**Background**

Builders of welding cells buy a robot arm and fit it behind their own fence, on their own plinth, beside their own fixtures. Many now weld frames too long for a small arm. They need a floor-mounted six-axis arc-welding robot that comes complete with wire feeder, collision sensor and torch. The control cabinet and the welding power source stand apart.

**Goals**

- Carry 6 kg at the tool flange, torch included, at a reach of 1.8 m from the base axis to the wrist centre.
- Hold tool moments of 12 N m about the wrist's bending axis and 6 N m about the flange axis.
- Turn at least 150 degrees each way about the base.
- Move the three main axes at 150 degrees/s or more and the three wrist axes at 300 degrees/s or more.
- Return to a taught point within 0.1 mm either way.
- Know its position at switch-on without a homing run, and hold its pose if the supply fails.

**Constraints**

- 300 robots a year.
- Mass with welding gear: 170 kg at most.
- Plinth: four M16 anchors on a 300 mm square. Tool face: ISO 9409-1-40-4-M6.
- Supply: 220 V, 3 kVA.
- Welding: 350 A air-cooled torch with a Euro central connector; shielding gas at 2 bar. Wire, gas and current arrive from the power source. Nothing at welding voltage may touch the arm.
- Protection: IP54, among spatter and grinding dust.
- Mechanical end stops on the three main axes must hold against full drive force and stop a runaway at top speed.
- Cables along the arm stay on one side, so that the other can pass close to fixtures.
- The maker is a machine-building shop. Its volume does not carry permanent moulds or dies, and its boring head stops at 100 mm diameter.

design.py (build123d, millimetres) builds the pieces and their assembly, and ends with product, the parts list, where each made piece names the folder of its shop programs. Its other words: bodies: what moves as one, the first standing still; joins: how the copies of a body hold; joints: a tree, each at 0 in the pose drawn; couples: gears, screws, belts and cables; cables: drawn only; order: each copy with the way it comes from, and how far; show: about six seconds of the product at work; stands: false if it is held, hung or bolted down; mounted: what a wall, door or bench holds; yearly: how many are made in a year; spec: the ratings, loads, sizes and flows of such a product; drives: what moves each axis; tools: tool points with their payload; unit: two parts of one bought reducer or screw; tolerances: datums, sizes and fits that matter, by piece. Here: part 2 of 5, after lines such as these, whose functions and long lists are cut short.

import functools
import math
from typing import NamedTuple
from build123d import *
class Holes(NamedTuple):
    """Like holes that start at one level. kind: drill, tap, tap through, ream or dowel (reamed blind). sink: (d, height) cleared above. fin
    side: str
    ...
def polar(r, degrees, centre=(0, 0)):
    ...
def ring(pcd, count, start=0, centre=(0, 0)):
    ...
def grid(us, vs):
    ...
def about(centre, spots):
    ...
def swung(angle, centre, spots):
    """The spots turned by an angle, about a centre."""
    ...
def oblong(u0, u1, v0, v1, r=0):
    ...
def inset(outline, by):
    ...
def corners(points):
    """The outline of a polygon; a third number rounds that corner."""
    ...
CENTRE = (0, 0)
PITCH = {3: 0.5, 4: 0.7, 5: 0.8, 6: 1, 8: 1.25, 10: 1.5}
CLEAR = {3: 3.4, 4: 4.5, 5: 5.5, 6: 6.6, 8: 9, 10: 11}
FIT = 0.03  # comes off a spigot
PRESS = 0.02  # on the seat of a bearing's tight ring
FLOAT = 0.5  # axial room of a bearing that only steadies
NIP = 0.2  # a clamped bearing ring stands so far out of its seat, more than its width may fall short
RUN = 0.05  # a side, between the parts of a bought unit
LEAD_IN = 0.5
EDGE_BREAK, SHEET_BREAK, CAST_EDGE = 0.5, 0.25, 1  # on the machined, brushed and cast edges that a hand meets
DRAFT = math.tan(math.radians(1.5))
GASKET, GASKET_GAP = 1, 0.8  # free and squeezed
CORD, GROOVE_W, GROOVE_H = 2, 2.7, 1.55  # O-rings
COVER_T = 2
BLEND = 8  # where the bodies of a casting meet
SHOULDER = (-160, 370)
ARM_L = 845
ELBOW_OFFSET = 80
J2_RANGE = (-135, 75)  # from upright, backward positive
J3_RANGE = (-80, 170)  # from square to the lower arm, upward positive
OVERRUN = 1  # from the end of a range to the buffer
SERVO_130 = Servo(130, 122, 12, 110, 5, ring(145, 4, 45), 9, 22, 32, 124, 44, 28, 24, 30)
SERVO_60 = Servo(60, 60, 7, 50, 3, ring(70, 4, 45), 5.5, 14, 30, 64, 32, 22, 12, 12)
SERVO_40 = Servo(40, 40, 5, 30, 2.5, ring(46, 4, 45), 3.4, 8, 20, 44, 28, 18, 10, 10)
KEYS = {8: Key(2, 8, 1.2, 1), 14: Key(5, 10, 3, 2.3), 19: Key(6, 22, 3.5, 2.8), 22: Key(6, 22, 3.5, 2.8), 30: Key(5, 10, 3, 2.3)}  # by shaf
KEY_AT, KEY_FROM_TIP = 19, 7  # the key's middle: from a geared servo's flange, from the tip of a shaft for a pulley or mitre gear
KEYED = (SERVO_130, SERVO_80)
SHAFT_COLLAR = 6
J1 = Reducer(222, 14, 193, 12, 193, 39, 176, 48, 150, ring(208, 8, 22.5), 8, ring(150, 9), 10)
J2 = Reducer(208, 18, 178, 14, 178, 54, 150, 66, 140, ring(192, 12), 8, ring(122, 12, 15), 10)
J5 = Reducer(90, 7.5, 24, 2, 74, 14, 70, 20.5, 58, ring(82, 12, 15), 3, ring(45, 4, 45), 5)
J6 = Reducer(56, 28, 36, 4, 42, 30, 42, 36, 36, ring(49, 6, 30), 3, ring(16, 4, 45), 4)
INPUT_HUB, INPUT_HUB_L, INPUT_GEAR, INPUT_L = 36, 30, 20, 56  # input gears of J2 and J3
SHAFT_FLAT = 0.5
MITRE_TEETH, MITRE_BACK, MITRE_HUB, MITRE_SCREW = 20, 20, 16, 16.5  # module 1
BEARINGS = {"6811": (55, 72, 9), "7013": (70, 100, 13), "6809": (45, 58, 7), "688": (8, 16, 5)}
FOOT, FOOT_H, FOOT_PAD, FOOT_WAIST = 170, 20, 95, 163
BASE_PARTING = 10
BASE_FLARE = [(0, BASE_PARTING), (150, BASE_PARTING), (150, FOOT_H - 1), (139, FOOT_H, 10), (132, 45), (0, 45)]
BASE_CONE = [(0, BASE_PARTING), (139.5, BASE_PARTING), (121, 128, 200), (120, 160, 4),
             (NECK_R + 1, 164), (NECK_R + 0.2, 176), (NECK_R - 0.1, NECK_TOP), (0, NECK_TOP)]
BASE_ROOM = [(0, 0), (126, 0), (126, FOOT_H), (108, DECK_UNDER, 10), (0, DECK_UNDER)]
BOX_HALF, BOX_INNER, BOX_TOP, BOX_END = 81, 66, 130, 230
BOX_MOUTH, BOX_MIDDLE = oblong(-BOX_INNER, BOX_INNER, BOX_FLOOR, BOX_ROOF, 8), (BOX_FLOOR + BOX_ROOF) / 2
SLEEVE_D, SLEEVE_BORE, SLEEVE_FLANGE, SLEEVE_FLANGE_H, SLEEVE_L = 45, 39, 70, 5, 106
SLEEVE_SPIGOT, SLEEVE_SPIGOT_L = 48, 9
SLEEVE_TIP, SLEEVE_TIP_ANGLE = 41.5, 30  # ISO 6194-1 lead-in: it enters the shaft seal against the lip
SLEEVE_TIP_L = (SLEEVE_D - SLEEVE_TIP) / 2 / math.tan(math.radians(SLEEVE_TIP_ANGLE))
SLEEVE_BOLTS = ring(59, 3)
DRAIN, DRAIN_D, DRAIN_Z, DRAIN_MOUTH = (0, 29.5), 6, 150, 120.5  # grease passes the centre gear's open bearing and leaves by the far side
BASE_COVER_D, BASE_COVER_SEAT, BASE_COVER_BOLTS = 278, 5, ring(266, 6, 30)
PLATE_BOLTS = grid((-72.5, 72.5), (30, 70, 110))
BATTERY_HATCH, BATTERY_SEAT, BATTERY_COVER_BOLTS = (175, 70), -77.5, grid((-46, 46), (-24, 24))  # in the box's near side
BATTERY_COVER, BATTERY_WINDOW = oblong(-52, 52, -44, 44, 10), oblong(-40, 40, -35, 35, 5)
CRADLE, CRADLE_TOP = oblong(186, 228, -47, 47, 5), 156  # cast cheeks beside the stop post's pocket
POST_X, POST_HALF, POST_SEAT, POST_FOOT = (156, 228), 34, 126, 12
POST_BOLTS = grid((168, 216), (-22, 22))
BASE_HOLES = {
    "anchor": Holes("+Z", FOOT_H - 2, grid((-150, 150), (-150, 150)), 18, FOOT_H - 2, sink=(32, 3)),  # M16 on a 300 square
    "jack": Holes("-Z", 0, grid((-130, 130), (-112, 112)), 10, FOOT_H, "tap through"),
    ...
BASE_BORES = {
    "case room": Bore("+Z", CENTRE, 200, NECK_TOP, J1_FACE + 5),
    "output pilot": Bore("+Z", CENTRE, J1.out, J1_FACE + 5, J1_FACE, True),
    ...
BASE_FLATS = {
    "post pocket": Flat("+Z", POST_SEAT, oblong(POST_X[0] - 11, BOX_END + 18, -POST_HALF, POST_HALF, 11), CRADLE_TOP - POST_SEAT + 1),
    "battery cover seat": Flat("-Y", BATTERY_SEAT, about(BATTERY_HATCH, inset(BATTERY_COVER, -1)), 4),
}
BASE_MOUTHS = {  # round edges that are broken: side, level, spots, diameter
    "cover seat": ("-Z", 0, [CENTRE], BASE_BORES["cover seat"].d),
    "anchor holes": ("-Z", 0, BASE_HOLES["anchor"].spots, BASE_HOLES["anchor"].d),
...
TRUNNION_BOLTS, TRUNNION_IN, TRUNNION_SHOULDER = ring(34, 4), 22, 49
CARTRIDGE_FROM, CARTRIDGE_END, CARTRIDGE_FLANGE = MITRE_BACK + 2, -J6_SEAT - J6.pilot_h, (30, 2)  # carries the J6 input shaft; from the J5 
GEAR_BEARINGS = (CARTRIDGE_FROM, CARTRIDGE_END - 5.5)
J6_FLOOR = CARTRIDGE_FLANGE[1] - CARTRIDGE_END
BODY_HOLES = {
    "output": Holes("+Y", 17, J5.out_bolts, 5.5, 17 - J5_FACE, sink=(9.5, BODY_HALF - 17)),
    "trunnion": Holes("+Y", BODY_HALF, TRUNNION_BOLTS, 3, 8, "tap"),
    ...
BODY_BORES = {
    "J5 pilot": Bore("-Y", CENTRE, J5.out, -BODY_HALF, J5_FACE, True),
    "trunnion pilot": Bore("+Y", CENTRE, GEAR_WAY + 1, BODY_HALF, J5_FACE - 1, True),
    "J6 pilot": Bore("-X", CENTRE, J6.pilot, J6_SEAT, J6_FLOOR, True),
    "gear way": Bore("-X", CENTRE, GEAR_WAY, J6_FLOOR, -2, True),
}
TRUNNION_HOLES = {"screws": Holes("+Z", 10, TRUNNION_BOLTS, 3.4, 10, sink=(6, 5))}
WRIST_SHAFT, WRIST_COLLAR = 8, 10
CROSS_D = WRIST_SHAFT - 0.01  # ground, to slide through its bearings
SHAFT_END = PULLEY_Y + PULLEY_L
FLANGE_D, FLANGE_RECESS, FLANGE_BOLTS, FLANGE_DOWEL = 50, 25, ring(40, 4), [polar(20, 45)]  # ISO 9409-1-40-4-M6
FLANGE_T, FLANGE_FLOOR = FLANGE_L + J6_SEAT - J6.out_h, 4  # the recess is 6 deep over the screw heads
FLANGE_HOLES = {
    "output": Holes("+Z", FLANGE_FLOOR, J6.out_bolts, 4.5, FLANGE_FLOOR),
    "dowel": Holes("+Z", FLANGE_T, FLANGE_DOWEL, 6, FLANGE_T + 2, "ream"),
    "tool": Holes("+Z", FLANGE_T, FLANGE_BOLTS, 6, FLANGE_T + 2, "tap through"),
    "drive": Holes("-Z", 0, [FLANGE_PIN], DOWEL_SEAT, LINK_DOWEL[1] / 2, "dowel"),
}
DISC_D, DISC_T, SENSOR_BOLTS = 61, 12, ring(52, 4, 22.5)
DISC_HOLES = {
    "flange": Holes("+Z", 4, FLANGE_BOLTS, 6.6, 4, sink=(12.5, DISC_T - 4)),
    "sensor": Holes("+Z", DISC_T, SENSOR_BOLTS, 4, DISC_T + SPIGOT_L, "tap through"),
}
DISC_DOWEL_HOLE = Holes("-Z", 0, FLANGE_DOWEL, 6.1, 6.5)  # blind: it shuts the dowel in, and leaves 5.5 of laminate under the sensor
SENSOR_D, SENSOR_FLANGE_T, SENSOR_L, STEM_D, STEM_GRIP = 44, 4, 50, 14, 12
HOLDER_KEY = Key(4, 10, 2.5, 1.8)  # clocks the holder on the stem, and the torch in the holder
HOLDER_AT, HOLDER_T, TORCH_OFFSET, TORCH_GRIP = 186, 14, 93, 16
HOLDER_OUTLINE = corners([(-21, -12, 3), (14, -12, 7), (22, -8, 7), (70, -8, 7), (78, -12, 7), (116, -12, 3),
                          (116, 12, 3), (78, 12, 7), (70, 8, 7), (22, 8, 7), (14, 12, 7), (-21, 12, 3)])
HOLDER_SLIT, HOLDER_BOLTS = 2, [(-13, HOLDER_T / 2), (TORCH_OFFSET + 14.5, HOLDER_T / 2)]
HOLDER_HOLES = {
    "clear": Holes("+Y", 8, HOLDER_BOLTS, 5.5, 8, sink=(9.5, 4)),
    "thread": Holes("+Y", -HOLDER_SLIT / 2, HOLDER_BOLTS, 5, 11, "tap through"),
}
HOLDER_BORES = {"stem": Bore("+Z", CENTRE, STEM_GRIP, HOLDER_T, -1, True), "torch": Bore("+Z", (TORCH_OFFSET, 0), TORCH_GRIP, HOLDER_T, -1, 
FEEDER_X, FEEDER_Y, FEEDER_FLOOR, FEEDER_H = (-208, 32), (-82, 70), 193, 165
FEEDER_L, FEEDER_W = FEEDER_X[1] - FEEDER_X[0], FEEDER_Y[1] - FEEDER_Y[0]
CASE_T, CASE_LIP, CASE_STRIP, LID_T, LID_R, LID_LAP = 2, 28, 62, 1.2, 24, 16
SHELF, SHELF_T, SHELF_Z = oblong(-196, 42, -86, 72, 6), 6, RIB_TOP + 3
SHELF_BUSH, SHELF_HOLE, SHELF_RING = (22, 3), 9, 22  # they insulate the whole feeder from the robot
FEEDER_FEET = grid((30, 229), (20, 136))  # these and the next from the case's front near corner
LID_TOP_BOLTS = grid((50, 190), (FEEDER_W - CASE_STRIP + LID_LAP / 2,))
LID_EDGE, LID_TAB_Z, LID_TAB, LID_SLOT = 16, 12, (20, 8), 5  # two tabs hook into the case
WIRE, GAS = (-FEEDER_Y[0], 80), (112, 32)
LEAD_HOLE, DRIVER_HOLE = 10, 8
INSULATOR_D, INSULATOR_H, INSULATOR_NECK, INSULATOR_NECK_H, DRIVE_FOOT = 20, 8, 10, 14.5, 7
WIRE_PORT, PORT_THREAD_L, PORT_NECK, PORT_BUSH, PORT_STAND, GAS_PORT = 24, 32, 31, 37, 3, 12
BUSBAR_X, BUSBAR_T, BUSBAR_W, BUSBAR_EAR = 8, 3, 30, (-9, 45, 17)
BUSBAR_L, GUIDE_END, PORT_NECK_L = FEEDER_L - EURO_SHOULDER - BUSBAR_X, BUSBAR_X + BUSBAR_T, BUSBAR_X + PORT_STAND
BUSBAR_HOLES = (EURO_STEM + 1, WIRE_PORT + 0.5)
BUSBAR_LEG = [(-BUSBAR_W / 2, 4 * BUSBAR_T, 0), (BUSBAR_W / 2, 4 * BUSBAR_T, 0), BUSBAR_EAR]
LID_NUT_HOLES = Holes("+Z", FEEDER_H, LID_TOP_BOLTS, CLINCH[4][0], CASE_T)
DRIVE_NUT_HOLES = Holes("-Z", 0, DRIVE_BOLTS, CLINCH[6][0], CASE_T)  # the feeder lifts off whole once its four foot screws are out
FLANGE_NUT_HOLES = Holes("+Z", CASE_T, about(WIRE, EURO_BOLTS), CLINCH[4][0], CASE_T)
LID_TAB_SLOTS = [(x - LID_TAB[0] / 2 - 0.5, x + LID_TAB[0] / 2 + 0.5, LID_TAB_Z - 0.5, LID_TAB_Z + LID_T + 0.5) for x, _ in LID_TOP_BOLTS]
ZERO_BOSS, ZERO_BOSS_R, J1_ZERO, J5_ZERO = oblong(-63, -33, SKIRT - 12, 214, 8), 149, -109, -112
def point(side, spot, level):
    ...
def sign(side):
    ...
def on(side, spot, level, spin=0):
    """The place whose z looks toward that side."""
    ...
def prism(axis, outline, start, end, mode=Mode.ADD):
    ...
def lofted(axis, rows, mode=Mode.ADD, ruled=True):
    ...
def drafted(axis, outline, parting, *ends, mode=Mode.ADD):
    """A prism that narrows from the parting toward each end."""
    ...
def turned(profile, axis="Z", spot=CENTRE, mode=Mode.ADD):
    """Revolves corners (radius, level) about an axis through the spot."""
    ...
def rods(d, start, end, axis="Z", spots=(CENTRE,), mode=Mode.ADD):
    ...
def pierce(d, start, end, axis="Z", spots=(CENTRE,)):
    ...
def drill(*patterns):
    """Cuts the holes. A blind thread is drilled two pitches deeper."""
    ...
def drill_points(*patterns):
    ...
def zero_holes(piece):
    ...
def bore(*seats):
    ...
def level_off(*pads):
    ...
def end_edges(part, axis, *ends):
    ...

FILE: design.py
def outer_rim(part, side, level):
    """The outer wire of the largest flat face at that level."""
    faces = [f for f in part.faces().filter_by(GeomType.PLANE) if all(abs(getattr(v, side[-1]) - level) < 1e-3 for v in f.vertices())]
    return max(faces, key=lambda f: f.area).outer_wire()


def break_edges(part, side, *levels):
    chamfer([edge for level in levels for edge in outer_rim(part, side, level).edges()], EDGE_BREAK)


def break_mouths(side, level, spots, d):
    with Locations(*[on(side, spot, level) for spot in spots]):
        Cone(d / 2 - EDGE_BREAK, d / 2 + EDGE_BREAK, 2 * EDGE_BREAK, align=(Align.CENTER, Align.CENTER, Align.MAX), mode=Mode.SUBTRACT)


def slot(spot, width, travel, angle=0):
    return [(*polar(travel / 2, angle + a, spot), width / 2) for a in (180, 0)]


def keyway(key, shaft, start, end, angle=0, spot=CENTRE):
    prism("Z", swung(angle, spot, oblong(0, shaft / 2 + key.in_hub, -key.width / 2, key.width / 2)), start, end, Mode.SUBTRACT)


def key_seat(key, shaft, level, side=1):
    prism("X", slot((0, level), key.width, key.length - key.width, 90), side * (shaft / 2 - key.in_shaft), side * shaft, Mode.SUBTRACT)


def thread(d, start, end, male=False, pitch=None):
    return {"male": male, "d": d, "pitch": pitch or PITCH[d], "from": list(start), "to": list(end)}


def threads(*patterns):
    return [thread(h.d, point(h.side, s, h.level), point(h.side, s, h.level - sign(h.side) * h.depth), pitch=h.pitch)
            for h in patterns if h.kind.startswith("tap") for s in h.spots]


def flank(module, teeth, backlash):
    """Radius and half angle along an involute flank of 20 degrees, from root to tip."""
    pitch_r = module * teeth / 2
    base, root, tip = pitch_r * math.cos(math.radians(20)), pitch_r - 1.25 * module, pitch_r + module
    involute = lambda r: math.tan(a := math.acos(min(base / r, 1))) - a
    half = (math.pi * module / 2 - backlash) / (2 * pitch_r) + involute(pitch_r)
    return [(r, math.degrees(half - involute(r))) for r in (root + (tip - root) * k / 6 for k in range(7))]


def gear_sketch(teeth):
    side, edges = flank(GEAR_MODULE, teeth, BACKLASH), []
    for k in range(teeth):
        at, step = 360 * k / teeth, 360 / teeth
        up, down = [polar(r, at - a) for r, a in side], [polar(r, at + a) for r, a in side[::-1]]
        edges += [Edge.make_spline([Vector(p) for p in up]), Edge.make_three_point_arc(up[-1], polar(side[-1][0], at), down[0]),
                  Edge.make_spline([Vector(p) for p in down]),
                  Edge.make_three_point_arc(down[-1], polar(side[0][0], at + step / 2), polar(side[0][0], at + step - side[0][1]))]
    return Face(Wire(edges))


# ---------------------------------------------------------------- castings
def cast_block(axis, outline, *levels):
    """A drafted foot or lug, with its edge rounded at the last level."""
    with BuildPart() as block:
        drafted(axis, outline, *levels)
        fillet(outer_rim(block, axis, levels[-1]).edges(), CAST_EDGE)
    return block.part


def foot_outline():
    side = [(FOOT, -FOOT, 22), (FOOT, -FOOT_PAD, 12), (FOOT_WAIST, 12 - FOOT_PAD, 12), (FOOT_WAIST, FOOT_PAD - 12, 12), (FOOT, FOOT_PAD, 12)]
    return corners([corner for k in range(4) for corner in swung(90 * k, CENTRE, side)])


@functools.cache
def base_skin():
    lean = (BOX_TOP - BASE_PARTING) * DRAFT * 0.7
    with BuildPart() as skin:
        turned(BASE_CONE)
        prism("X", corners([(-BOX_HALF, BASE_PARTING), (BOX_HALF, BASE_PARTING), (BOX_HALF - lean, BOX_TOP, 8), (lean - BOX_HALF, BOX_TOP, 8)]), 60, BOX_END)
        fillet([e for e in skin.edges(Select.NEW) if e.center().Z > FOOT_H], BLEND)
        turned(BASE_FLARE)
        add(cast_block("Z", foot_outline(), BASE_PARTING, 0, FOOT_H))
        add(cast_block("Z", CRADLE, BOX_TOP - 1, CRADLE_TOP))
    return skin.part


@functools.cache
def base_room():
    with BuildPart() as room:
        turned(BASE_ROOM)
        prism("X", BOX_MOUTH, 60, BOX_END)
        prism("Y", about(BATTERY_HATCH, BATTERY_WINDOW), 8 - BOX_INNER, -BOX_HALF)
    return room.part


def make_base():
    with BuildPart() as base:
        add(base_skin())
        break_edges(base, "Z", 0)
        break_edges(base, "X", BOX_END)
        add(base_room(), mode=Mode.SUBTRACT)
        level_off(*BASE_FLATS.values())
        bore(*BASE_BORES.values())
        drill(*BASE_HOLES.values())
        drill_points(BASE_HOLES["drain"], BASE_HOLES["drain way"])
        zero_holes("Base")
        for mouths in BASE_MOUTHS.values():
            break_mouths(*mouths)
    return base.part


def stop_lugs(stop, outline, centre, low, high):
    """The two lugs that the buffers meet just beyond those headings of the arm. Drafted from y = 0, their faces lie as the buffers' do."""
    face = stop.half - stop.root * DRAFT + stop.buffer[2]
    return [swung(heading + side * OVERRUN, centre, [(along, side * (face + back), r) for along, back, r in outline][::side]) for heading, side in ((low, -1), (high, 1))]


def along_arm(stop):
    return stop.span if stop is J2_STOP else (ARM_L - stop.span[1], ARM_L - stop.span[0])


def buffer_seats(stop):
    """The middle of each buffer on the lug's drafted flanks."""
    flank_at = stop.half - (stop.root - stop.level) * DRAFT
    return [Plane((sum(along_arm(stop)) / 2, stop.level, side * flank_at), (1, 0, 0), (0, -DRAFT, side)).location for side in (-1, 1)]


def buffer_hole(stop):
    return Holes("+Z", 0, [CENTRE], stop.m, 2 * stop.m + 1, "tap")


@functools.cache
def turret_skin():
    with BuildPart() as drum:
        turned(DRUM)
        lofted("Z", J1_BOSS)
        prism("X", corners(DECK_FALL), -150, 150, Mode.SUBTRACT)
    with BuildPart() as boss:
        drafted("Y", ZERO_BOSS, 0, -ZERO_BOSS_R)
        rods(2 * ZERO_BOSS_R, SKIRT - 20, DECK, mode=Mode.INTERSECT)
    with BuildPart() as skin:
        drafted("Y", UPRIGHT, 0, DISC_W)
        fillet(end_edges(skin, Axis.Y, -1), 3)
        lofted("Y", CHIN)
        for notch in CHIN_NOTCHES:
            drafted("Y", notch, CHIN[1][0], 0, mode=Mode.SUBTRACT)
        add([drum.part, boss.part])
        drafted("Y", J2_MOTOR_PAD, 0, J2_MOTOR_SEAT)
        drafted("Y", DOG_LUG, 0, -18, 18)
        drafted("Y", REAR_RIB, 0, -10, 10)
        for lug in stop_lugs(J2_STOP, J2_LUG, SHOULDER, 90 - J2_RANGE[1], 90 - J2_RANGE[0]):
            drafted("Y", lug, 0, LUG_W)
        split(bisect_by=Plane.XY.offset(SKIRT), keep=Keep.TOP)
    return skin.part


@functools.cache
def turret_room():
    with BuildPart() as room:
        rods(GEAR_ROOM_D, SKIRT, GEAR_ROOF)
        rods(PINION_ROOM_D, GEAR_FLOOR, GEAR_ROOF, spots=[J1_MOTOR])
        pierce(18, GEAR_ROOF - 2, GEAR_ROOF, spots=J1_MOTOR_BOLTS)  # bosses keep the motor's threads out of the grease
    return room.part


def make_turret():
    with BuildPart() as turret:
        add(turret_skin())
        break_edges(turret, "Z", SKIRT)
        break_edges(turret, "Y", J2_MOTOR_SEAT)
        add(turret_room(), mode=Mode.SUBTRACT)
        level_off(*TURRET_FLATS.values())
        bore(*TURRET_BORES.values())
        drill(*TURRET_HOLES.values())
        zero_holes("Turret")
    return turret.part


def arm_section(near, far, half, edge):
    """Flat faces, round edges, and flanks that lean in from the parting."""
    a, b = half - (ARM_PARTING - near) * 2 * DRAFT, half - (far - ARM_PARTING) * 2 * DRAFT
    return corners([(near, -a, edge), (ARM_PARTING, -half), (far, -b, edge), (far, b, edge), (ARM_PARTING, half), (near, a, edge)])


def hub_profile(r, crown, near, far):
    return [(0, near), (r - (ARM_PARTING - near) * DRAFT, near, HUB_EDGE), (r, ARM_PARTING), (crown, far, HUB_EDGE), (0, far)]


@functools.cache
def arm_skin():
    with BuildPart() as skin:
        lofted("X", [(x, arm_section(near, far, half, ARM_EDGE)) for x, near, far, half in ARM_ROWS], ruled=False)
        turned(hub_profile(HUB_R, HUB_CROWN, HUB_NEAR, HUB_FAR), "Y")
        turned(hub_profile(TIP_R, TIP_R - 1, TIP_NEAR, TIP_FAR), "Y", ARM_TIP)
        for stop in (J2_STOP, J3_STOP):
            add(cast_block("Y", oblong(*along_arm(stop), -stop.half, stop.half, 4), stop.root, stop.top))
        for x, level in CLAMP_PADS:
            drafted("Y", about((x, 0), CLAMP_PAD), level - 10, level)
        for spot, r, face in ((CENTRE, HUB_RELIEF, J2_FACE), (ARM_TIP, TIP_RELIEF, J3_FACE)):
            turned([(0, face - 10), (r + 1, face - 10), (r, face + RELIEF, 3), (0, face + RELIEF)], "Y", spot, Mode.SUBTRACT)
    return skin.part


@functools.cache
def arm_room():
    with BuildPart() as room:
        lofted("X", [(x, oblong(near + ARM_WALL, far - ARM_WALL, ARM_WALL + 1 - half, half - ARM_WALL - 1, 8)) for x, near, far, half in ARM_ROWS], ruled=False)
        pierce(2 * HUB_R - 16, HUB_NEAR, HUB_FAR, "Y")
        pierce(2 * TIP_R - 12, TIP_NEAR, TIP_FAR, "Y", [ARM_TIP])
        prism("Z", STOP_RIB, -HUB_R, HUB_R, Mode.SUBTRACT)
        for spot, r, web, far in ((CENTRE, HUB_ROOM, HUB_WEB, HUB_FAR), (ARM_TIP, TIP_ROOM, TIP_WEB, TIP_FAR)):
            turned([(0, web), (r, web, 3), (r, far), (0, far)], "Y", spot)
        prism("X", oblong(HUB_WEB + 5, HUB_FAR - 18, -36, 36, 8), 0, HUB_R + 5)  # the core passes through the hubs' walls
        prism("X", oblong(TIP_WEB + 4, TIP_FAR - 24, -26, 26, 8), ARM_L - TIP_R - 5, ARM_L)
    return room.part


def make_lower_arm():
    with BuildPart() as arm:
        add(arm_skin())
        break_edges(arm, "Y", *(level for _, level in CLAMP_PADS))
        add(arm_room(), mode=Mode.SUBTRACT)
        bore(*ARM_BORES.values())
        drill(*ARM_HOLES.values())
        zero_holes("Lower arm")
        for stop in (J2_STOP, J3_STOP):
            with Locations(*buffer_seats(stop)):
                drill(buffer_hole(stop))
    return arm.part


def elbow_lugs():
    return stop_lugs(J3_STOP, J3_LUG, CENTRE, 270 + J3_RANGE[0], 270 + J3_RANGE[1])


def elbow_nose():
    sections = []
    for k, rise in enumerate(NOSE_RISE):
        share = k / (len(NOSE_RISE) - 1)
        x, half = NOSE_END + (NOSE_ROOT - NOSE_END) * share, NOSE_R + (NOSE_ROOT_R - NOSE_R) * share
        sections.append(Face(Wire([Edge.make_ellipse(half + rise / 2, half, Plane((x, 0, ELBOW_OFFSET + rise / 2), (0, 0, 1), (1, 0, 0)))])))
    with BuildPart() as nose:
        loft(sections)
        extrude(nose.faces().sort_by(Axis.X)[-1], BLEND)
    return nose.part


@functools.cache
def elbow_skin():
    with BuildPart() as skin:
        drafted("Y", ELBOW_BOX, 0, -ELBOW_HALF, ELBOW_HALF)
        fillet(end_edges(skin, Axis.Y, 0, -1), ELBOW_EDGE)
        split(bisect_by=Plane.YZ.offset(ELBOW_REAR), keep=Keep.BOTTOM)
        drafted("Y", inset(COVER_BASE, -2), 0, -ELBOW_HALF, J3_SEAT)
        add(elbow_nose())
        for lug in elbow_lugs():
            drafted("Y", lug, 0, J3_LUG_TOP)
        for x in RIB_X:
            drafted("Y", oblong(x - 11, x + 11, ELBOW_TOP - 6, RIB_TOP + 6, 3), 0, -RIB_HALF, RIB_HALF)
        split(bisect_by=Plane.XY.offset(RIB_TOP), keep=Keep.BOTTOM)
    return skin.part


@functools.cache
def elbow_room():
    seat = ELBOW_BORES["J3 motor seat"].mouth
    with BuildPart() as room:
        prism("Y", ELBOW_ROOM, -ELBOW_INNER, ELBOW_INNER)
        fillet(end_edges(room, Axis.Y, 0, -1), 4)
        pierce(BARREL_D, seat, ELBOW_HALF, "Y")
        pierce(PILLAR_D, ELBOW_FRONT, PILLAR_END, "X", about(J4_MOTOR, PILLARS))
        prism("Y", MOTOR_WELL, -ELBOW_HALF, seat)
        prism("X", REAR_MOUTH, 0, ELBOW_REAR)
        prism("Y", SIDE_WINDOW, ELBOW_INNER - 2, ELBOW_HALF)
    return room.part


def make_elbow_housing():
    with BuildPart() as hatch:
        for pad in HATCH_FLATS.values():
            prism("Z", pad.outline, pad.level, pad.level + pad.height)
        rods(HATCH_HOLES.d, -HATCH_HOLES.depth, 0, spots=HATCH_HOLES.spots)
    with BuildPart() as housing:
        add(elbow_skin())
        break_edges(housing, "X", NOSE_END)
        add(elbow_room(), mode=Mode.SUBTRACT)
        with Locations(BELLY):
            add(hatch.part, mode=Mode.SUBTRACT)
        bore(*ELBOW_BORES.values())
        drill(*ELBOW_HOLES.values())
        zero_holes("Elbow housing")
    return housing.part


def motor_cover_body(wall):
    """The J3 motor's cover, fluted for its screws; with a wall, the room in it."""
    *sides, (top, crown) = COVER_ROWS
    with BuildPart() as body:
        rim = [(top - COVER_EDGE + h, inset(crown, COVER_EDGE - r)) for r, h in (polar(COVER_EDGE - wall, a) for a in (0, 30, 60, 85))]
        lofted("Z", [(h, inset(outline, wall * 1.1)) for h, outline in sides] + rim)
        for spot in COVER_BOLTS:
            floor = -1 if wall else COVER_FOOT + 2
            turned([(0, floor), (8 + wall, floor), (12 + wall, COVER_H + 1), (0, COVER_H + 1)], "Z", polar(1, math.degrees(math.atan2(spot[1], spot[0])), spot), Mode.SUBTRACT)
    return body.part


MOTOR_COVER_HOLES = Holes("+Z", COVER_FOOT, COVER_BOLTS, 4.5, COVER_FOOT, sink=(13, 3))


def make_motor_cover():
    with BuildPart() as cover:
        add(motor_cover_body(0))
        add(motor_cover_body(COVER_WALL), mode=Mode.SUBTRACT)
        drill(MOTOR_COVER_HOLES)
    return cover.part


def fork_outline(end, corner=0):
    blend = 60
    reach = math.sqrt((FORK_R + blend + 1) ** 2 - (FORK_HALF_H + blend) ** 2)
    return [(0, 0, FORK_R), (reach, -FORK_HALF_H - blend, -blend), (end - corner, corner - FORK_HALF_H, corner),
            (end - corner, FORK_HALF_H - corner, corner), (reach, FORK_HALF_H + blend, -blend)]


def ear_outline(spot):
    return [(*spot, EAR_R), (spot[0] * 0.6, spot[1] * 0.6, 2.5 * EAR_R)]


def fork_skin(end, half):
    for outline in (fork_outline(end), *map(ear_outline, EARS)):
        prism("Y", outline, -half, half)


def make_wrist_fork():
    with BuildPart() as fork:
        fork_skin(FORK_L, FORK_HALF_W)
        prism("Z", oblong(-90, FORK_THROAT, -FORK_GAP, FORK_GAP, THROAT_R), -70, 70, Mode.SUBTRACT)
        inside = [e for e in fork.edges() if e.center().X <= FORK_THROAT + RUN and all(abs(v.Y) < FORK_GAP + RUN for v in e.vertices())]
        chamfer(ShapeList(inside).filter_by(Axis.Z, reverse=True), EDGE_BREAK)
        break_edges(fork, "Y", -FORK_HALF_W, FORK_HALF_W)
        chamfer(outer_rim(fork, "X", FORK_L).edges().filter_by(Axis.Y), EDGE_BREAK)
        drafted("Z", FORK_POCKET, FORK_HALF_H, FORK_FLOOR, mode=Mode.SUBTRACT)
        for side in (-1, 1):
            prism("Y", FORK_WINDOW, side * 22, side * FORK_HALF_W, Mode.SUBTRACT)
        bore(*FORK_BORES.values())
        drill(*FORK_HOLES.values())
        zero_holes("Wrist fork")
    return fork.part

def wrist_cover_body(slope_from, wall):
    """A belt cover whose tail slopes down to the fork; with a wall, the room in it."""
    top, end = WRIST_COVER_H - wall, FORK_L - 2
    with BuildPart() as body:
        drafted("Z", inset(fork_outline(end, 10), wall), 0, top)
        fillet(end_edges(body, Axis.Z, -1), 8 - wall)
        prism("Y", corners([(slope_from - wall / 2, top), (end + 1, WRIST_COVER_TAIL - wall * 1.3), (end + 1, top + 1), (slope_from - wall / 2, top + 1)]), -60, 60, Mode.SUBTRACT)
    return body.part


def wrist_cover_room(slope_from):
    with BuildPart() as room:
        add(wrist_cover_body(slope_from, WRIST_COVER_WALL))
        for u, v in WRIST_BOSSES:
            drafted("Z", [(u, v, 7), (u, v * 1.3, 9)], WRIST_COVER_H, -1, mode=Mode.SUBTRACT)
    return room.part


def wrist_cover_skin(slope_from):
    with BuildPart() as skin:
        add(wrist_cover_body(slope_from, 0))
        for spot in EARS:
            drafted("Z", ear_outline(spot), 0, WRIST_COVER_FOOT + 1)
    return skin.part


WRIST_COVER_HOLES = Holes("+Z", WRIST_COVER_FOOT, EARS + WRIST_BOSSES, 3.4, WRIST_COVER_FOOT, sink=(6.5, WRIST_COVER_H - WRIST_COVER_FOOT))


def wrist_cover(slope_from):
    with BuildPart() as cover:
        add(wrist_cover_skin(slope_from))
        add(wrist_cover_room(slope_from), mode=Mode.SUBTRACT)
        drill(WRIST_COVER_HOLES)
    return cover.part


def make_pitch_belt_cover():
    return wrist_cover(WRIST_COVER_SLOPES["pitch"])


def make_twist_belt_cover():
    return wrist_cover(WRIST_COVER_SLOPES["twist"])


# ---------------------------------------------------------------- turned pieces
def steps(*lands, first=0, last=0):
    """Corners of a stepped profile from lands (d, from, to); first and last chamfer its ends, negative in a bore."""
    profile = [(d / 2, z) for d, *levels in lands for z in levels]
    (r0, z0), (r1, z1) = profile[0], profile[-1]
    start = [(r0 - first, z0), (r0, z0 + abs(first))] if first else profile[:1]
    end = [(r1, z1 - abs(last)), (r1 - last, z1)] if last else profile[-1:]
    return start + profile[1:-1] + end


def outer(*lands):
    return steps(*lands, first=LEAD_IN, last=LEAD_IN)


def broken(d, start, end):
    """The lands of a collar with both its edges broken."""
    return [(d - 2 * EDGE_BREAK, start), (d, start + EDGE_BREAK, end - EDGE_BREAK), (d - 2 * EDGE_BREAK, end)]


def inner(*lands):
    return steps(*lands, first=-LEAD_IN, last=-LEAD_IN)


TRUNNION_L = FORK_HALF_W - BODY_HALF
TRUNNION_FROM = TRUNNION_IN - BODY_HALF
TRUNNION_STEP = TRUNNION_L - BEARINGS["6809"][2] - FLOAT
PROFILES = {  # outside and inside, each from its low end up
    "cable sleeve": (steps((SLEEVE_SPIGOT - FIT, -SLEEVE_SPIGOT_L, 0), (SLEEVE_FLANGE - FIT, 0, SLEEVE_FLANGE_H),
                           (SLEEVE_D, SLEEVE_FLANGE_H, SLEEVE_L - SLEEVE_TIP_L), (SLEEVE_TIP, SLEEVE_L), first=LEAD_IN),
                     inner((SLEEVE_BORE, -SLEEVE_SPIGOT_L, SLEEVE_L))),
    "centre wheel": (steps((GEAR_MODULE * (WHEEL_TEETH + 2), 0, WHEEL_W)), inner((WHEEL_BORE, 0, WHEEL_W))),
    "pinion": (steps((GEAR_MODULE * (PINION_TEETH + 2), 0, PINION_W), (PINION_HUB, PINION_W, PINION_L), last=LEAD_IN), inner((SERVO_130.shaft, 0, PINION_L))),
    "roll hub": (outer((NOSE_BEARING[0] + PRESS / 2, ROLL_SPACER_T + NIP, ROLL_HUB_SHOULDER), (NOSE_SHOULDERS[0], ROLL_HUB_SHOULDER, ROLL_HUB_NECK), (ROLL_HUB_D, ROLL_HUB_NECK, ROLL_HUB_L)),
                 inner((ROLL_WAY, ROLL_SPACER_T + NIP, ROLL_HUB_L - 4), (ROLL_HUB_SPIGOT, ROLL_HUB_L - 4, ROLL_HUB_L))),
    "roll spacer": (outer((NOSE_SHOULDERS[0], 0, ROLL_SPACER_T)), inner((ROLL_SLEEVE[2], 0, ROLL_SLEEVE[3]), (ROLL_WAY, ROLL_SLEEVE[3], ROLL_SPACER_T))),
    "roll sleeve": (steps((ROLL_SLEEVE[2] - 0.1, 0, ROLL_SLEEVE[3]), (ROLL_PILOT, ROLL_SLEEVE[3], ROLL_PILOT_END),
                          (ROLL_SLEEVE[0], ROLL_PILOT_END + LEAD_IN, ROLL_SLEEVE[4]), last=LEAD_IN), steps((ROLL_SLEEVE[1], 0, ROLL_SLEEVE[4]))),
    "forearm tube": (outer((ROLL_HUB_SPIGOT - 3 * FIT, -SPIGOT_L, 0), *broken(COLLAR_D, 0, COLLAR_L), (TUBE_D + 4, COLLAR_L), (TUBE_D, COLLAR_L + 6, TUBE_L - TUBE_FLANGE_L),
                           *broken(TUBE_FLANGE, TUBE_L - TUBE_FLANGE_L, TUBE_L), (TUBE_SPIGOT - FIT, TUBE_L, TUBE_L + SPIGOT_L)),
                     steps((TUBE_BORE, -SPIGOT_L, TUBE_L + SPIGOT_L))),
    "trunnion": (outer((GEAR_WAY + 1 - FIT, TRUNNION_FROM, 0), (TRUNNION_SHOULDER, 0, TRUNNION_STEP), (BEARINGS["6809"][0] + PRESS, TRUNNION_STEP, TRUNNION_L)),
                 inner((16 - PRESS / 2, TRUNNION_FROM, TRUNNION_FROM + 5), (14, TRUNNION_FROM + 5, TRUNNION_L - 5), (16 - PRESS / 2, TRUNNION_L - 5, TRUNNION_L))),
    "cross shaft": (outer((CROSS_D, 8, MITRE_BACK), (WRIST_COLLAR, MITRE_BACK, TRUNNION_IN), (CROSS_D, TRUNNION_IN, SHAFT_END)), steps((0, 8, SHAFT_END))),
    "spacer": (steps((WRIST_COLLAR + 0.5, 0, PULLEY_Y - FORK_HALF_W)), steps((WRIST_SHAFT + 0.1, 0, PULLEY_Y - FORK_HALF_W))),
    "gear spacer": (steps((WRIST_COLLAR + 0.5, MITRE_BACK, CARTRIDGE_FROM)), steps((WRIST_SHAFT + 0.1, MITRE_BACK, CARTRIDGE_FROM))),
    "gear cartridge": (outer((GEAR_WAY - FIT, CARTRIDGE_FROM, -J6_FLOOR), (CARTRIDGE_FLANGE[0], -J6_FLOOR, CARTRIDGE_END)),
                       inner((16 - PRESS / 2, CARTRIDGE_FROM, GEAR_BEARINGS[0] + 5), (14, GEAR_BEARINGS[0] + 5, GEAR_BEARINGS[1]), (16 - PRESS / 2, GEAR_BEARINGS[1], CARTRIDGE_END))),
    "tool flange": (outer((FLANGE_D - FIT, -2, FLANGE_T)), inner((J6.out, -2, 0), (6, 0, FLANGE_FLOOR), (FLANGE_RECESS, FLANGE_FLOOR, FLANGE_T))),
    "insulating disc": (outer((DISC_D, -SPIGOT_L, DISC_T)), inner((FLANGE_D, -SPIGOT_L, 0), (20, 0, DISC_T))),
    "insulator": (steps((INSULATOR_D, 0, INSULATOR_H), (INSULATOR_NECK - 0.3, INSULATOR_H, INSULATOR_H + INSULATOR_NECK_H)), steps((CLEAR[6], 0, INSULATOR_H + INSULATOR_NECK_H))),
    "insulating ring": (steps((INSULATOR_D, 0, INSULATOR_H)), steps((INSULATOR_NECK, 0, INSULATOR_H))),
    "shelf bush": (steps((SHELF_BUSH[0], -SHELF_BUSH[1], 0), (SHELF_HOLE - 0.3, 0, SHELF_T + 2.5)), steps((6.2, -SHELF_BUSH[1], SHELF_T + 2.5))),
    "shelf ring": (steps((SHELF_RING, 0, SHELF_Z - RIB_TOP)), steps((SHELF_HOLE, 0, SHELF_Z - RIB_TOP))),
    "port bush": (steps((PORT_BUSH, 0.2 - PORT_STAND, BUSBAR_X)), steps((PORT_NECK + 0.2, 0.2 - PORT_STAND, BUSBAR_X))),
}


def lathe(name):
    outside, inside = PROFILES[name]
    turned(outside + inside[::-1])


def make_cable_sleeve():
    with BuildPart() as sleeve:
        lathe("cable sleeve")
        seal_groove(SLEEVE_SPIGOT, -SLEEVE_SPIGOT_L / 2)
        drill(SLEEVE_HOLES, SLEEVE_DRAIN)
    return sleeve.part


SLEEVE_HOLES = Holes("+Z", SLEEVE_FLANGE_H, SLEEVE_BOLTS, 4.5, SLEEVE_FLANGE_H)
SLEEVE_DRAIN = Holes("-Z", 0, [DRAIN], DRAIN_D, SLEEVE_FLANGE_H)
WHEEL_HOLES = Holes("+Z", WHEEL_W - 5, WHEEL_BOLTS, 5.5, WHEEL_W - 5, sink=(9.5, 5))


def make_centre_wheel():
    with BuildPart() as wheel:
        extrude(gear_sketch(WHEEL_TEETH), WHEEL_W, dir=(0, 0, 1))
        turned([(0, 0), *PROFILES["centre wheel"][1], (0, WHEEL_W)], mode=Mode.SUBTRACT)
        drill(WHEEL_HOLES)
    return wheel.part


def make_pinion():
    outside, inside = PROFILES["pinion"]
    with BuildPart() as pinion:
        extrude(gear_sketch(PINION_TEETH), PINION_W, dir=(0, 0, 1))
        turned([(0, PINION_W), *outside[2:], (0, PINION_L)])
        turned([(0, 0), *inside, (0, PINION_L)], mode=Mode.SUBTRACT)
        keyway(KEYS[SERVO_130.shaft], SERVO_130.shaft, 0, PINION_L)
    return pinion.part


def make_roll_hub():
    with BuildPart() as hub:
        lathe("roll hub")
        drill(*ROLL_HUB_HOLES.values())
    return hub.part


def make_roll_spacer():
    """It is ground to suit the step from the J4 reducer's output to the bearing's seat, and has no pilot, so that the two bearings don't strain each other."""
    with BuildPart() as spacer:
        lathe("roll spacer")
        drill(ROLL_SPACER_HOLES)
    return spacer.part


def make_roll_sleeve():
    with BuildPart() as sleeve:
        lathe("roll sleeve")
    return sleeve.part


def make_forearm_tube():
    with BuildPart() as tube:
        lathe("forearm tube")
        drill(*TUBE_HOLES.values())
        zero_holes("Forearm tube")
    return tube.part


def make_trunnion():
    with BuildPart() as trunnion:
        lathe("trunnion")
        drill(*TRUNNION_HOLES.values())
    return trunnion.part


def shaft_flat(d, start, end):
    prism("Z", oblong(d / 2 - SHAFT_FLAT, d, -d / 2, d / 2), start, end, Mode.SUBTRACT)


CROSS_FLATS = ((8, MITRE_BACK - 1), (SHAFT_END - 8, SHAFT_END))
CROSS_KEYS = (8 + KEY_FROM_TIP, SHAFT_END - KEY_FROM_TIP)


def make_cross_shaft():
    with BuildPart() as shaft:
        lathe("cross shaft")
        for span in CROSS_FLATS:
            shaft_flat(WRIST_SHAFT, *span)
        for level in CROSS_KEYS:
            key_seat(KEYS[WRIST_SHAFT], WRIST_SHAFT, level, -1)
    return shaft.part


def make_spacer():
    with BuildPart() as spacer:
        lathe("spacer")
    return spacer.part


def make_gear_spacer():
    """Its thickness sets the mitre gears' mesh."""
    with BuildPart() as spacer:
        lathe("gear spacer")
    return spacer.part


def make_gear_cartridge():
    with BuildPart() as cartridge:
        lathe("gear cartridge")
    return cartridge.part


def make_tool_flange():
    with BuildPart() as flange:
        lathe("tool flange")
        drill(*FLANGE_HOLES.values())
        zero_holes("Tool flange")
    return flange.part


def make_insulating_disc():
    with BuildPart() as disc:
        lathe("insulating disc")
        drill(*DISC_HOLES.values(), DISC_DOWEL_HOLE)
    return disc.part


def make_insulator():
    with BuildPart() as insulator:
        lathe("insulator")
    return insulator.part


def make_insulating_ring():
    with BuildPart() as washer:
        lathe("insulating ring")
    return washer.part


def make_shelf_bush():
    with BuildPart() as bush:
        lathe("shelf bush")
    return bush.part


def make_shelf_ring():
    with BuildPart() as washer:
        lathe("shelf ring")
    return washer.part


def make_port_bush():
    with BuildPart() as bush:
        lathe("port bush")
    return bush.part


# ---------------------------------------------------------------- milled pieces
def make_wrist_body():
    with BuildPart() as body:
        prism("Y", BODY_OUTLINE, -BODY_HALF, BODY_HALF)
        bore(*BODY_BORES.values())
        drill(*BODY_HOLES.values())
        zero_holes("Wrist body")
    return body.part


POST_HOLES = {
    "foot": Holes("-Z", POST_SEAT, POST_BOLTS, CLEAR[10], POST_FOOT),
    "pads": Holes("+Y", POST_T / 2, PAD_BOLTS, 5, POST_T, "tap through"),
}
POST_FIT = POST_HALF - 0.1


def make_stop_post():
    with BuildPart() as post:
        prism("Z", oblong(*POST_X, -POST_FIT, POST_FIT), POST_SEAT, POST_SEAT + POST_FOOT)
        prism("Y", POST_OUTLINE, -POST_T / 2, POST_T / 2)
        drill(*POST_HOLES.values())
    return post.part


def make_torch_holder():
    with BuildPart() as holder:
        prism("Z", HOLDER_OUTLINE, 0, HOLDER_T)
        bore(*HOLDER_BORES.values())
        for start, end in ((-30, 0), (TORCH_OFFSET, TORCH_OFFSET + 30)):
            prism("Z", oblong(start, end, -HOLDER_SLIT / 2, HOLDER_SLIT / 2), 0, HOLDER_T, Mode.SUBTRACT)
        keyway(HOLDER_KEY, STEM_GRIP, 0, HOLDER_T)
        keyway(HOLDER_KEY, TORCH_GRIP, 0, HOLDER_T, 180, (TORCH_OFFSET, 0))
        drill(*HOLDER_HOLES.values())
    return holder.part


# ---------------------------------------------------------------- sheet pieces
def make_base_cover():
    with BuildPart() as cover:
        rods(BASE_COVER_D, 0, COVER_T)
        pierce(CLEAR[4], 0, COVER_T, spots=BASE_COVER_BOLTS)
    return cover.part


def centred(size, r=0, at=CENTRE):
    return about(at, oblong(-size[0] / 2, size[0] / 2, -size[1] / 2, size[1] / 2, r))


def make_connector_plate():
    with BuildPart() as plate:
        prism("Z", PLATE_OUTLINE, 0, PLATE_T)
        for socket in SOCKETS.values():
            prism("Z", centred(SOCKET_CUT, 2, socket), 0, PLATE_T, Mode.SUBTRACT)
        pierce(CLEAR[5], 0, PLATE_T, spots=PLATE_BOLTS)
        drill(*PLATE_HOLES.values())
    return plate.part


def make_grip_plate():
    with BuildPart() as plate:
        prism("Z", GRIP_PLATE, 0, PLATE_T)
        pierce(BUSH_D, 0, PLATE_T, spots=[GRIP])
        pierce(LEAD_HOLE, 0, PLATE_T, spots=[EARTH_WAY])
        pierce(CLEAR[5], 0, PLATE_T, spots=GRIP_BOLTS)
    return plate.part


def make_battery_cover():
    with BuildPart() as cover:
        prism("Z", BATTERY_COVER, 0, PLATE_T)
        pierce(CLEAR[4], 0, PLATE_T, spots=BATTERY_COVER_BOLTS)
        drill(*BATTERY_HOLES.values())
    return cover.part


def cover_gasket(outline, window, bolts, m):
    with BuildPart() as gasket:
        prism("Z", outline, 0, GASKET)
        prism("Z", window, 0, GASKET, Mode.SUBTRACT)
        pierce(CLEAR[m], 0, GASKET, spots=bolts)
    return gasket.part


def round_gasket(d, room, bolts):
    with BuildPart() as gasket:
        rods(d, 0, GASKET)
        pierce(2 * room, 0, GASKET)
        pierce(CLEAR[4], 0, GASKET, spots=bolts)
    return gasket.part


def make_plate_gasket():
    return cover_gasket(inset(PLATE_OUTLINE, 2), BOX_MOUTH, PLATE_BOLTS, 5)


def make_battery_gasket():
    return cover_gasket(BATTERY_COVER, BATTERY_WINDOW, BATTERY_COVER_BOLTS, 4)


def make_shoulder_gasket():
    return round_gasket(HUB_COVER_D, HUB_ROOM, HUB_COVER_BOLTS)


def make_arm_tip_gasket():
    return round_gasket(TIP_COVER_D, TIP_ROOM, TIP_COVER_BOLTS)


def make_motor_cover_gasket():
    return cover_gasket(COVER_BASE, MOTOR_WELL, COVER_BOLTS, 4)


def make_side_gasket():
    return cover_gasket(SIDE_COVER, SIDE_WINDOW, SIDE_BOLTS, 4)


def make_rear_gasket():
    return cover_gasket(REAR_COVER, REAR_MOUTH, REAR_BOLTS, 4)


def make_hatch_gasket():
    return cover_gasket(HATCH, HATCH_FLATS["hatch"].outline, HATCH_HOLES.spots, 4)


def make_panel_gasket():
    return cover_gasket(PANEL, FORK_POCKET, PANEL_BOLTS, 3)


def slit_bush(play):
    """Each lead is pushed in through its slit, so that its plug needn't pass the hole."""
    with BuildPart() as bush:
        rods(BUSH_D + 1.5, 0, BUSH_T)
        for x, y, d in LANES.values():
            pierce(d + play, 0, BUSH_T, spots=[(x, y)])
            prism("Z", swung(math.degrees(math.atan2(y, x)), (x, y), oblong(0, BUSH_D, -0.25, 0.25)), 0, BUSH_T, Mode.SUBTRACT)
    return bush.part


def make_harness_bush():
    return slit_bush(0.6)


def make_grip_bush():
    return slit_bush(0)


def make_battery_board():
    with BuildPart() as board:
        prism("Z", centred(BOARD_SIZE), 0, BOARD_T)
        pierce(3.2, 0, BOARD_T, spots=BOARD_BOLTS)
    return board.part


def make_stop_pad():
    with BuildPart() as pad:
        prism("Z", PAD_OUTLINE, 0, PAD_T)
        pierce(CLEAR[5], 0, PAD_T, spots=PAD_BOLTS)
    return pad.part


DOG_HOLES = {
    "screws": Holes("-Z", 5, DOG_BOLTS, CLEAR[8], DOG_T - 5, sink=(14, 5)),
    "dowels": Holes("-Z", 0, DOG_DOWELS, DOG_DOWEL[0] - 0.03, DOG_T, "ream"),  # a press fit
}


def make_stop_dog():
    with BuildPart() as dog:
        prism("Z", DOG_OUTLINE, 0, DOG_T)
        drill(*DOG_HOLES.values())
    return dog.part


def make_pinion_washer():
    with BuildPart() as washer:
        rods(PINION_WASHER[0], 0, PINION_WASHER[1])
        pierce(CLEAR[5], 0, PINION_WASHER[1])
    return washer.part


def make_harness_bracket():
    t, (left, right) = BRACKET_T, BRACKET_X
    with BuildPart() as bracket:
        prism("X", corners([(0, 0, 2 * t), (BRACKET_FOOT, 0), (BRACKET_FOOT, t), (t, t, t), (t, 10), (0, 10)]), left, right)
        prism("Y", corners([(left, 10), (right, 10), *BRACKET_OUTLINE]), 0, t)
        pierce(BRACKET_WINDOW[2], 0, t, "Y", [BRACKET_WINDOW])
        pierce(CLEAR[6], 0, t, spots=about((0, -BRACKET_Y), BRACKET_BOLTS))
    return bracket.part


def arm_cover(d, bolts):
    with BuildPart() as cover:
        rods(d, 0, COVER_T)
        pierce(CLEAR[4], 0, COVER_T, spots=bolts)
    return cover.part


def make_shoulder_cover():
    return arm_cover(HUB_COVER_D, HUB_COVER_BOLTS)


def make_arm_tip_cover():
    return arm_cover(TIP_COVER_D, TIP_COVER_BOLTS)


SIDE_COVER_HOLES = Holes("+Z", SIDE_COVER_T, about(JUNCTION, SOCKET_BOLTS), 4, SIDE_COVER_T, "tap through")


def make_side_cover():
    with BuildPart() as cover:
        prism("Z", SIDE_COVER, 0, SIDE_COVER_T)
        prism("Z", centred(SOCKET_CUT, 2, JUNCTION), 0, SIDE_COVER_T, Mode.SUBTRACT)
        pierce(CLEAR[4], 0, SIDE_COVER_T, spots=SIDE_BOLTS)
        drill(SIDE_COVER_HOLES)
    return cover.part


def make_rear_cover():
    with BuildPart() as cover:
        prism("Z", REAR_COVER, 0, REAR_COVER_T)
        pierce(CLEAR[4], 0, REAR_COVER_T, spots=REAR_BOLTS)
    return cover.part


def make_elbow_hatch():
    with BuildPart() as hatch:
        prism("Z", HATCH, 0, HATCH_T)
        drill(HATCH_SCREW_HOLES)
    return hatch.part


HATCH_SCREW_HOLES = Holes("+Z", HATCH_T - 4, HATCH_HOLES.spots, CLEAR[4], HATCH_T - 4, sink=(8, 4))
ROLL_PLATE_HOLES = Holes("+Z", ROLL_PLATE_T, SERVO_60.bolts, 5, ROLL_PLATE_T, "tap through")
DRAW_HOLE = Holes("+Y", ROLL_PLATE_TOP, [(DRAW_SCREW[1], ROLL_PLATE_T / 2)], 3, 9, "tap")
WRIST_PLATE_HOLES = Holes("+Z", WRIST_PLATE_T, SERVO_40.bolts, 3, WRIST_PLATE_T, "tap through")


def make_roll_motor_plate():
    with BuildPart() as plate:
        prism("Z", ROLL_PLATE, 0, ROLL_PLATE_T)
        pierce(SERVO_60.pilot + 0.3, 0, ROLL_PLATE_T)
        for spot in PILLARS:
            prism("Z", slot(spot, CLEAR[5], TENSION, 90), 0, ROLL_PLATE_T, Mode.SUBTRACT)
        drill(ROLL_PLATE_HOLES, DRAW_HOLE)
    return plate.part


def make_wrist_motor_plate():
    with BuildPart() as plate:
        prism("Z", WRIST_PLATE, 0, WRIST_PLATE_T)
        pierce(SERVO_40.pilot + 0.3, 0, WRIST_PLATE_T)
        for spot in WRIST_PLATE_BOLTS:
            prism("Z", slot(spot, CLEAR[4], TENSION), 0, WRIST_PLATE_T, Mode.SUBTRACT)
        drill(WRIST_PLATE_HOLES)
    return plate.part


def make_bearing_retainer():
    with BuildPart() as retainer:
        rods(RETAINER[0], 0, COVER_T)
        pierce(RETAINER[1], 0, COVER_T)
        pierce(CLEAR[3], 0, COVER_T, spots=RETAINER_BOLTS)
    return retainer.part


def make_nose_retainer():
    with BuildPart() as retainer:
        rods(2 * NOSE_R, 0, NOSE_RETAINER_T)
        pierce(NOSE_SHOULDERS[1], 0, NOSE_RETAINER_T)
        pierce(CLEAR[3], 0, NOSE_RETAINER_T, spots=NOSE_BOLTS)
    return retainer.part


def make_wrist_panel():
    with BuildPart() as panel:
        prism("Z", PANEL, 0, PANEL_T)
        pierce(CLEAR[3], 0, PANEL_T, spots=PANEL_BOLTS)
    return panel.part


def make_wrist_gasket():
    rim = fork_outline(FORK_L - 2, 10)
    with BuildPart() as gasket:
        for outline in (rim, *map(ear_outline, EARS)):
            prism("Z", outline, 0, GASKET)
        prism("Z", inset(rim, 4), 0, GASKET, Mode.SUBTRACT)
        rods(12, 0, GASKET, spots=WRIST_BOSSES)
        pierce(CLEAR[3], 0, GASKET, spots=EARS + WRIST_BOSSES)
    return gasket.part


CASE_CORNER = (FEEDER_X[0], FEEDER_Y[0])
SHELF_HOLES = Holes("+Z", SHELF_T, about(CASE_CORNER, FEEDER_FEET), 6, SHELF_T, "tap through")


def make_feeder_shelf():
    with BuildPart() as shelf:
        prism("Z", SHELF, 0, SHELF_T)
        pierce(SHELF_HOLE, 0, SHELF_T, spots=ELBOW_HOLES["feeder"].spots)
        pierce(LEAD_HOLE + 4, 0, SHELF_T, spots=[FEED_LEAD, DRAW_SCREW])
        drill(SHELF_HOLES)
    return shelf.part


CASE_LEAD, CASE_ACCESS = [(x - CASE_CORNER[0], y - CASE_CORNER[1]) for x, y in (FEED_LEAD, DRAW_SCREW)]

def make_feeder_case():
    t, w, h = CASE_T, FEEDER_W, FEEDER_H
    section = [(0, CASE_LIP), (0, 0, 2 * t), (w, 0, 2 * t), (w, h, 2 * t), (w - CASE_STRIP, h),
               (w - CASE_STRIP, h - t), (w - t, h - t, t), (w - t, t, t), (t, t, t), (t, CASE_LIP)]
    with BuildPart() as case:
        prism("X", corners(section), 0, FEEDER_L)
        pierce(CLEAR[6], 0, t, spots=FEEDER_FEET)
        pierce(LEAD_HOLE, 0, t, spots=[CASE_LEAD, CASE_ACCESS])
        pierce(DRIVER_HOLE, h - t, h, spots=[spot for spot in FEEDER_FEET if spot[1] > w - CASE_STRIP])
        for span in LID_TAB_SLOTS:
            prism("Y", oblong(*span), 0, t, Mode.SUBTRACT)
        drill(LID_NUT_HOLES, DRIVE_NUT_HOLES)
    return case.part


def end_plate():
    t, w, h = CASE_T, FEEDER_W, FEEDER_H
    outline = [(t, t, t), (w - t, t, t), (w - t, h - t, t), (w - CASE_STRIP - 1, h - t), (w - CASE_STRIP - 1, h), (0, h, LID_R), (0, CASE_LIP + 1), (t, CASE_LIP + 1)]
    prism("Z", corners(outline), 0, t)
    pierce(PORT_BUSH + 1, 0, t, spots=[WIRE])


def make_feeder_end():
    with BuildPart() as end:
        end_plate()
        pierce(GAS_PORT + 0.4, 0, CASE_T, spots=[GAS])
    return end.part


def make_feeder_front():
    with BuildPart() as front:
        end_plate()
        drill(FLANGE_NUT_HOLES)
    return front.part


LID_SLOTS = [slot((x, y + LID_LAP / 2), LID_SLOT, LID_LAP, 90) for x, y in LID_TOP_BOLTS]


def make_feeder_lid():
    """It slides off sideways once its two screws are slackened; they stay in the case."""
    t, far, z, (width, reach) = LID_T, FEEDER_W - CASE_STRIP + LID_LAP, LID_TAB_Z, LID_TAB
    tab = corners([(-t, z, 2 * t), (reach, z), (reach, z + t), (0, z + t, t), (0, LID_EDGE + t), (-t, LID_EDGE + t)])
    with BuildPart() as lid:
        prism("X", corners([(-t, LID_EDGE), (0, LID_EDGE), (0, FEEDER_H, LID_R), (far, FEEDER_H), (far, FEEDER_H + t), (-t, FEEDER_H + t, LID_R + t)]), 0, FEEDER_L)
        chamfer(end_edges(lid, Axis.X, 0, -1) + end_edges(lid, Axis.Y, -1) + end_edges(lid, Axis.Z, 0), SHEET_BREAK)
        for (x, _), outline in zip(LID_TOP_BOLTS, LID_SLOTS):
            prism("X", tab, x - width / 2, x + width / 2)
            prism("Z", outline, FEEDER_H, FEEDER_H + t, Mode.SUBTRACT)
    return lid.part


def make_busbar():
    t, end, rise = BUSBAR_T, BUSBAR_L, BUSBAR_LEG[0][1]
    with BuildPart() as busbar:
        prism("Y", corners([(0, 0, 2 * t), (end, 0, 2 * t), (end, rise), (end - t, rise), (end - t, t, t), (t, t, t), (t, rise), (0, rise)]), -BUSBAR_W / 2, BUSBAR_W / 2)
        for x, hole in zip((0, end - t), BUSBAR_HOLES):
            prism("X", BUSBAR_LEG, x, x + t)
            pierce(hole, x, x + t, "X", [BUSBAR_EAR])
    return busbar.part


# ---------------------------------------------------------------- bought: servos, each with its shaft along +z
def servo_can(s, start, end):
    """A length of the motor's body: eight-sided, or square and fluted at the corners for its screws."""
    if s.can < s.square:
        prism("Z", corners([(*spot, 8) for spot in ring(s.can / math.cos(math.pi / 8), 8, 22.5)]), start, end)
    else:
        prism("Z", centred((s.can, s.can)), start, end)
        pierce(s.can * 0.42, start, end, spots=grid((-s.can / 2, s.can / 2), (-s.can / 2, s.can / 2)))


def make_servo_stator(s):
    with BuildPart() as stator:
        servo_can(s, -s.stator_l, -s.flange)
        prism("Z", centred((s.square, s.square), s.square / 10), -s.flange, 0)
        rods(s.pilot - FIT, 0, s.pilot_h)
        pierce(s.hole, -s.flange, 0, spots=s.bolts)
        pierce(s.shaft + 3 + 2 * RUN, -s.stator_l, s.pilot_h)
        pierce(s.square / 2 + 1, 6 - s.stator_l - RUN, -s.flange - 4 + RUN)
        if s in KEYED:
            seal_groove(s.pilot, s.pilot_h / 2)
    return stator.part


def make_servo_rotor(s):
    keyed = s in KEYED
    with BuildPart() as rotor:
        rods(s.shaft, -s.stator_l - s.brake_l - 8, s.shaft_l)
        rods(s.shaft + 3, -s.stator_l, SHAFT_COLLAR if keyed else s.pilot_h)
        rods(s.square / 2, 6 - s.stator_l, -s.flange - 4)  # magnets
        rods(s.square * 0.6, -s.stator_l - 8, -s.stator_l - 4)  # brake disc
        rods(s.square * 0.45, -s.stator_l - s.brake_l - 8, -s.stator_l - s.brake_l - 6)  # code disc
        if keyed:
            key_seat(KEYS[s.shaft], s.shaft, KEY_AT)
            drill(SHAFT_THREAD)
        else:
            shaft_flat(s.shaft, s.pilot_h + 2, s.shaft_l)
            key_seat(KEYS[s.shaft], s.shaft, s.shaft_l - KEY_FROM_TIP, -1)
    return rotor.part


SHAFT_THREAD = Holes("+Z", SERVO_130.shaft_l, [CENTRE], 5, 13, "tap")


def sockets(s):
    """Power and encoder socket, on the brake's +y side."""
    return [(side * (s.plug / 2 + 1), -s.stator_l - s.brake_l / 2 + side * s.plug * 0.4) for side in (-1, 1)]


def make_servo_brake(s):
    with BuildPart() as brake:
        servo_can(s, -s.stator_l - s.brake_l, -s.stator_l)
        chamfer(end_edges(brake, Axis.Z, 0, -1), s.square / 80)
        pierce(s.square * 0.6 + 2, -s.stator_l - 8.3, -s.stator_l)
        pierce(s.shaft + 2, -s.stator_l - s.brake_l, -s.stator_l)
        rods(s.plug * 0.7, s.can / 2, s.can / 2 + 1.5, "Y", sockets(s))
    return brake.part


def make_servo_encoder(s):
    top, r = -s.stator_l - s.brake_l, s.can * 0.38
    with BuildPart() as encoder:
        turned([(0, top - s.encoder_l), (r - 1, top - s.encoder_l, r / 7), (r, top), (r - 3, top), (r - 3, top - 10), (0, top - 10)])
    return encoder.part


def make_servo_plug(s):
    """An angled plug; its lead leaves toward +x."""
    r = s.plug / 2
    with BuildPart() as plug:
        turned([(0, 1.5), (r * 0.7, 1.5), (r * 0.7, 0), (r, 0), (r, s.plug_h, r / 3), (0, s.plug_h)])
        rods(s.plug * 0.6, 0, s.plug * 0.8, "X", [(0, s.plug_h - r)])
    return plug.part


def make_key(size):
    with BuildPart() as key:
        prism("X", slot(CENTRE, size.width, size.length - size.width, 90), 0, size.width)
    return key.part


# ---------------------------------------------------------------- bought: reducers, each with its output toward +z
def seal_groove(d, level):
    turned(steps((d - 2 * GROOVE_H, level - GROOVE_W / 2, level + GROOVE_W / 2), (d + 1, level + GROOVE_W / 2, level - GROOVE_W / 2)), mode=Mode.SUBTRACT)


def case_holes(g):
    if g is J2:
        return Holes("-Z", 0, g.case_bolts, g.case_m, g.flange_h, "tap through")
    if g is J5:
        return Holes("-Z", 3, g.case_bolts, CLEAR[g.case_m], g.flange_h - 3, sink=(6, 3))
    return Holes("+Z", g.flange_h, g.case_bolts, CLEAR[g.case_m], g.flange_h)


def output_holes(g):
    return Holes("+Z", g.out_h, g.out_bolts, g.out_m, 9.5 if g.out_m < 6 else 2 * g.out_m + 1, "tap through")


def face_seal(g):
    """Mean diameter of the O-ring in a cycloidal reducer's output face; it lies inside the screws."""
    return round(2 * math.hypot(*g.out_bolts[0])) - 2 * g.out_m


def make_cycloid_case(g):
    race = g.core + 2 * RUN
    outside = steps((g.pilot - FIT, -g.pilot_h, 0), (g.flange, 0, g.flange_h), (g.body, g.flange_h, g.body_h), first=LEAD_IN, last=LEAD_IN)
    with BuildPart() as case:
        turned(outside + steps((race + 6, -g.pilot_h, 0), (race, 0, g.flange_h), (g.out + 2, g.flange_h, g.body_h))[::-1])
        seal_groove(g.pilot, -g.pilot_h / 2)
        drill(case_holes(g))
    return case.part


def make_cycloid_output(g):
    back = -g.pilot_h - 2
    outside = steps((g.core + 4, back, -RUN), (g.core, -RUN, g.flange_h + RUN), (g.out - FIT, g.flange_h + RUN, g.out_h), last=LEAD_IN)
    if g is J1:
        seat = J1_SEAT - CENTRE_BEARINGS[0]
        inside = steps((BEARINGS["6811"][1], back, seat), (67, seat, g.out_h))
    else:
        inside = steps((INPUT_HUB + 2, back, 2), (INPUT_GEAR + 2, 2, g.out_h))
    with BuildPart() as output:
        turned(outside + inside[::-1])
        turned(steps((face_seal(g) - GROOVE_W, g.out_h - GROOVE_H, g.out_h), (face_seal(g) + GROOVE_W, g.out_h, g.out_h - GROOVE_H)), mode=Mode.SUBTRACT)
        drill(output_holes(g))
    return output.part


def make_input_gear(s):
    with BuildPart() as gear:
        turned(steps((INPUT_HUB, 0, INPUT_HUB_L), (INPUT_GEAR, INPUT_HUB_L, INPUT_L), (CLEAR[5], INPUT_L, 27), (s.shaft, 27, 0)))
        keyway(KEYS[s.shaft], s.shaft, 0, 27)
    return gear.part


SUN_HOLES = Holes("+Z", 0, WHEEL_BOLTS, 5, 6, "tap through")
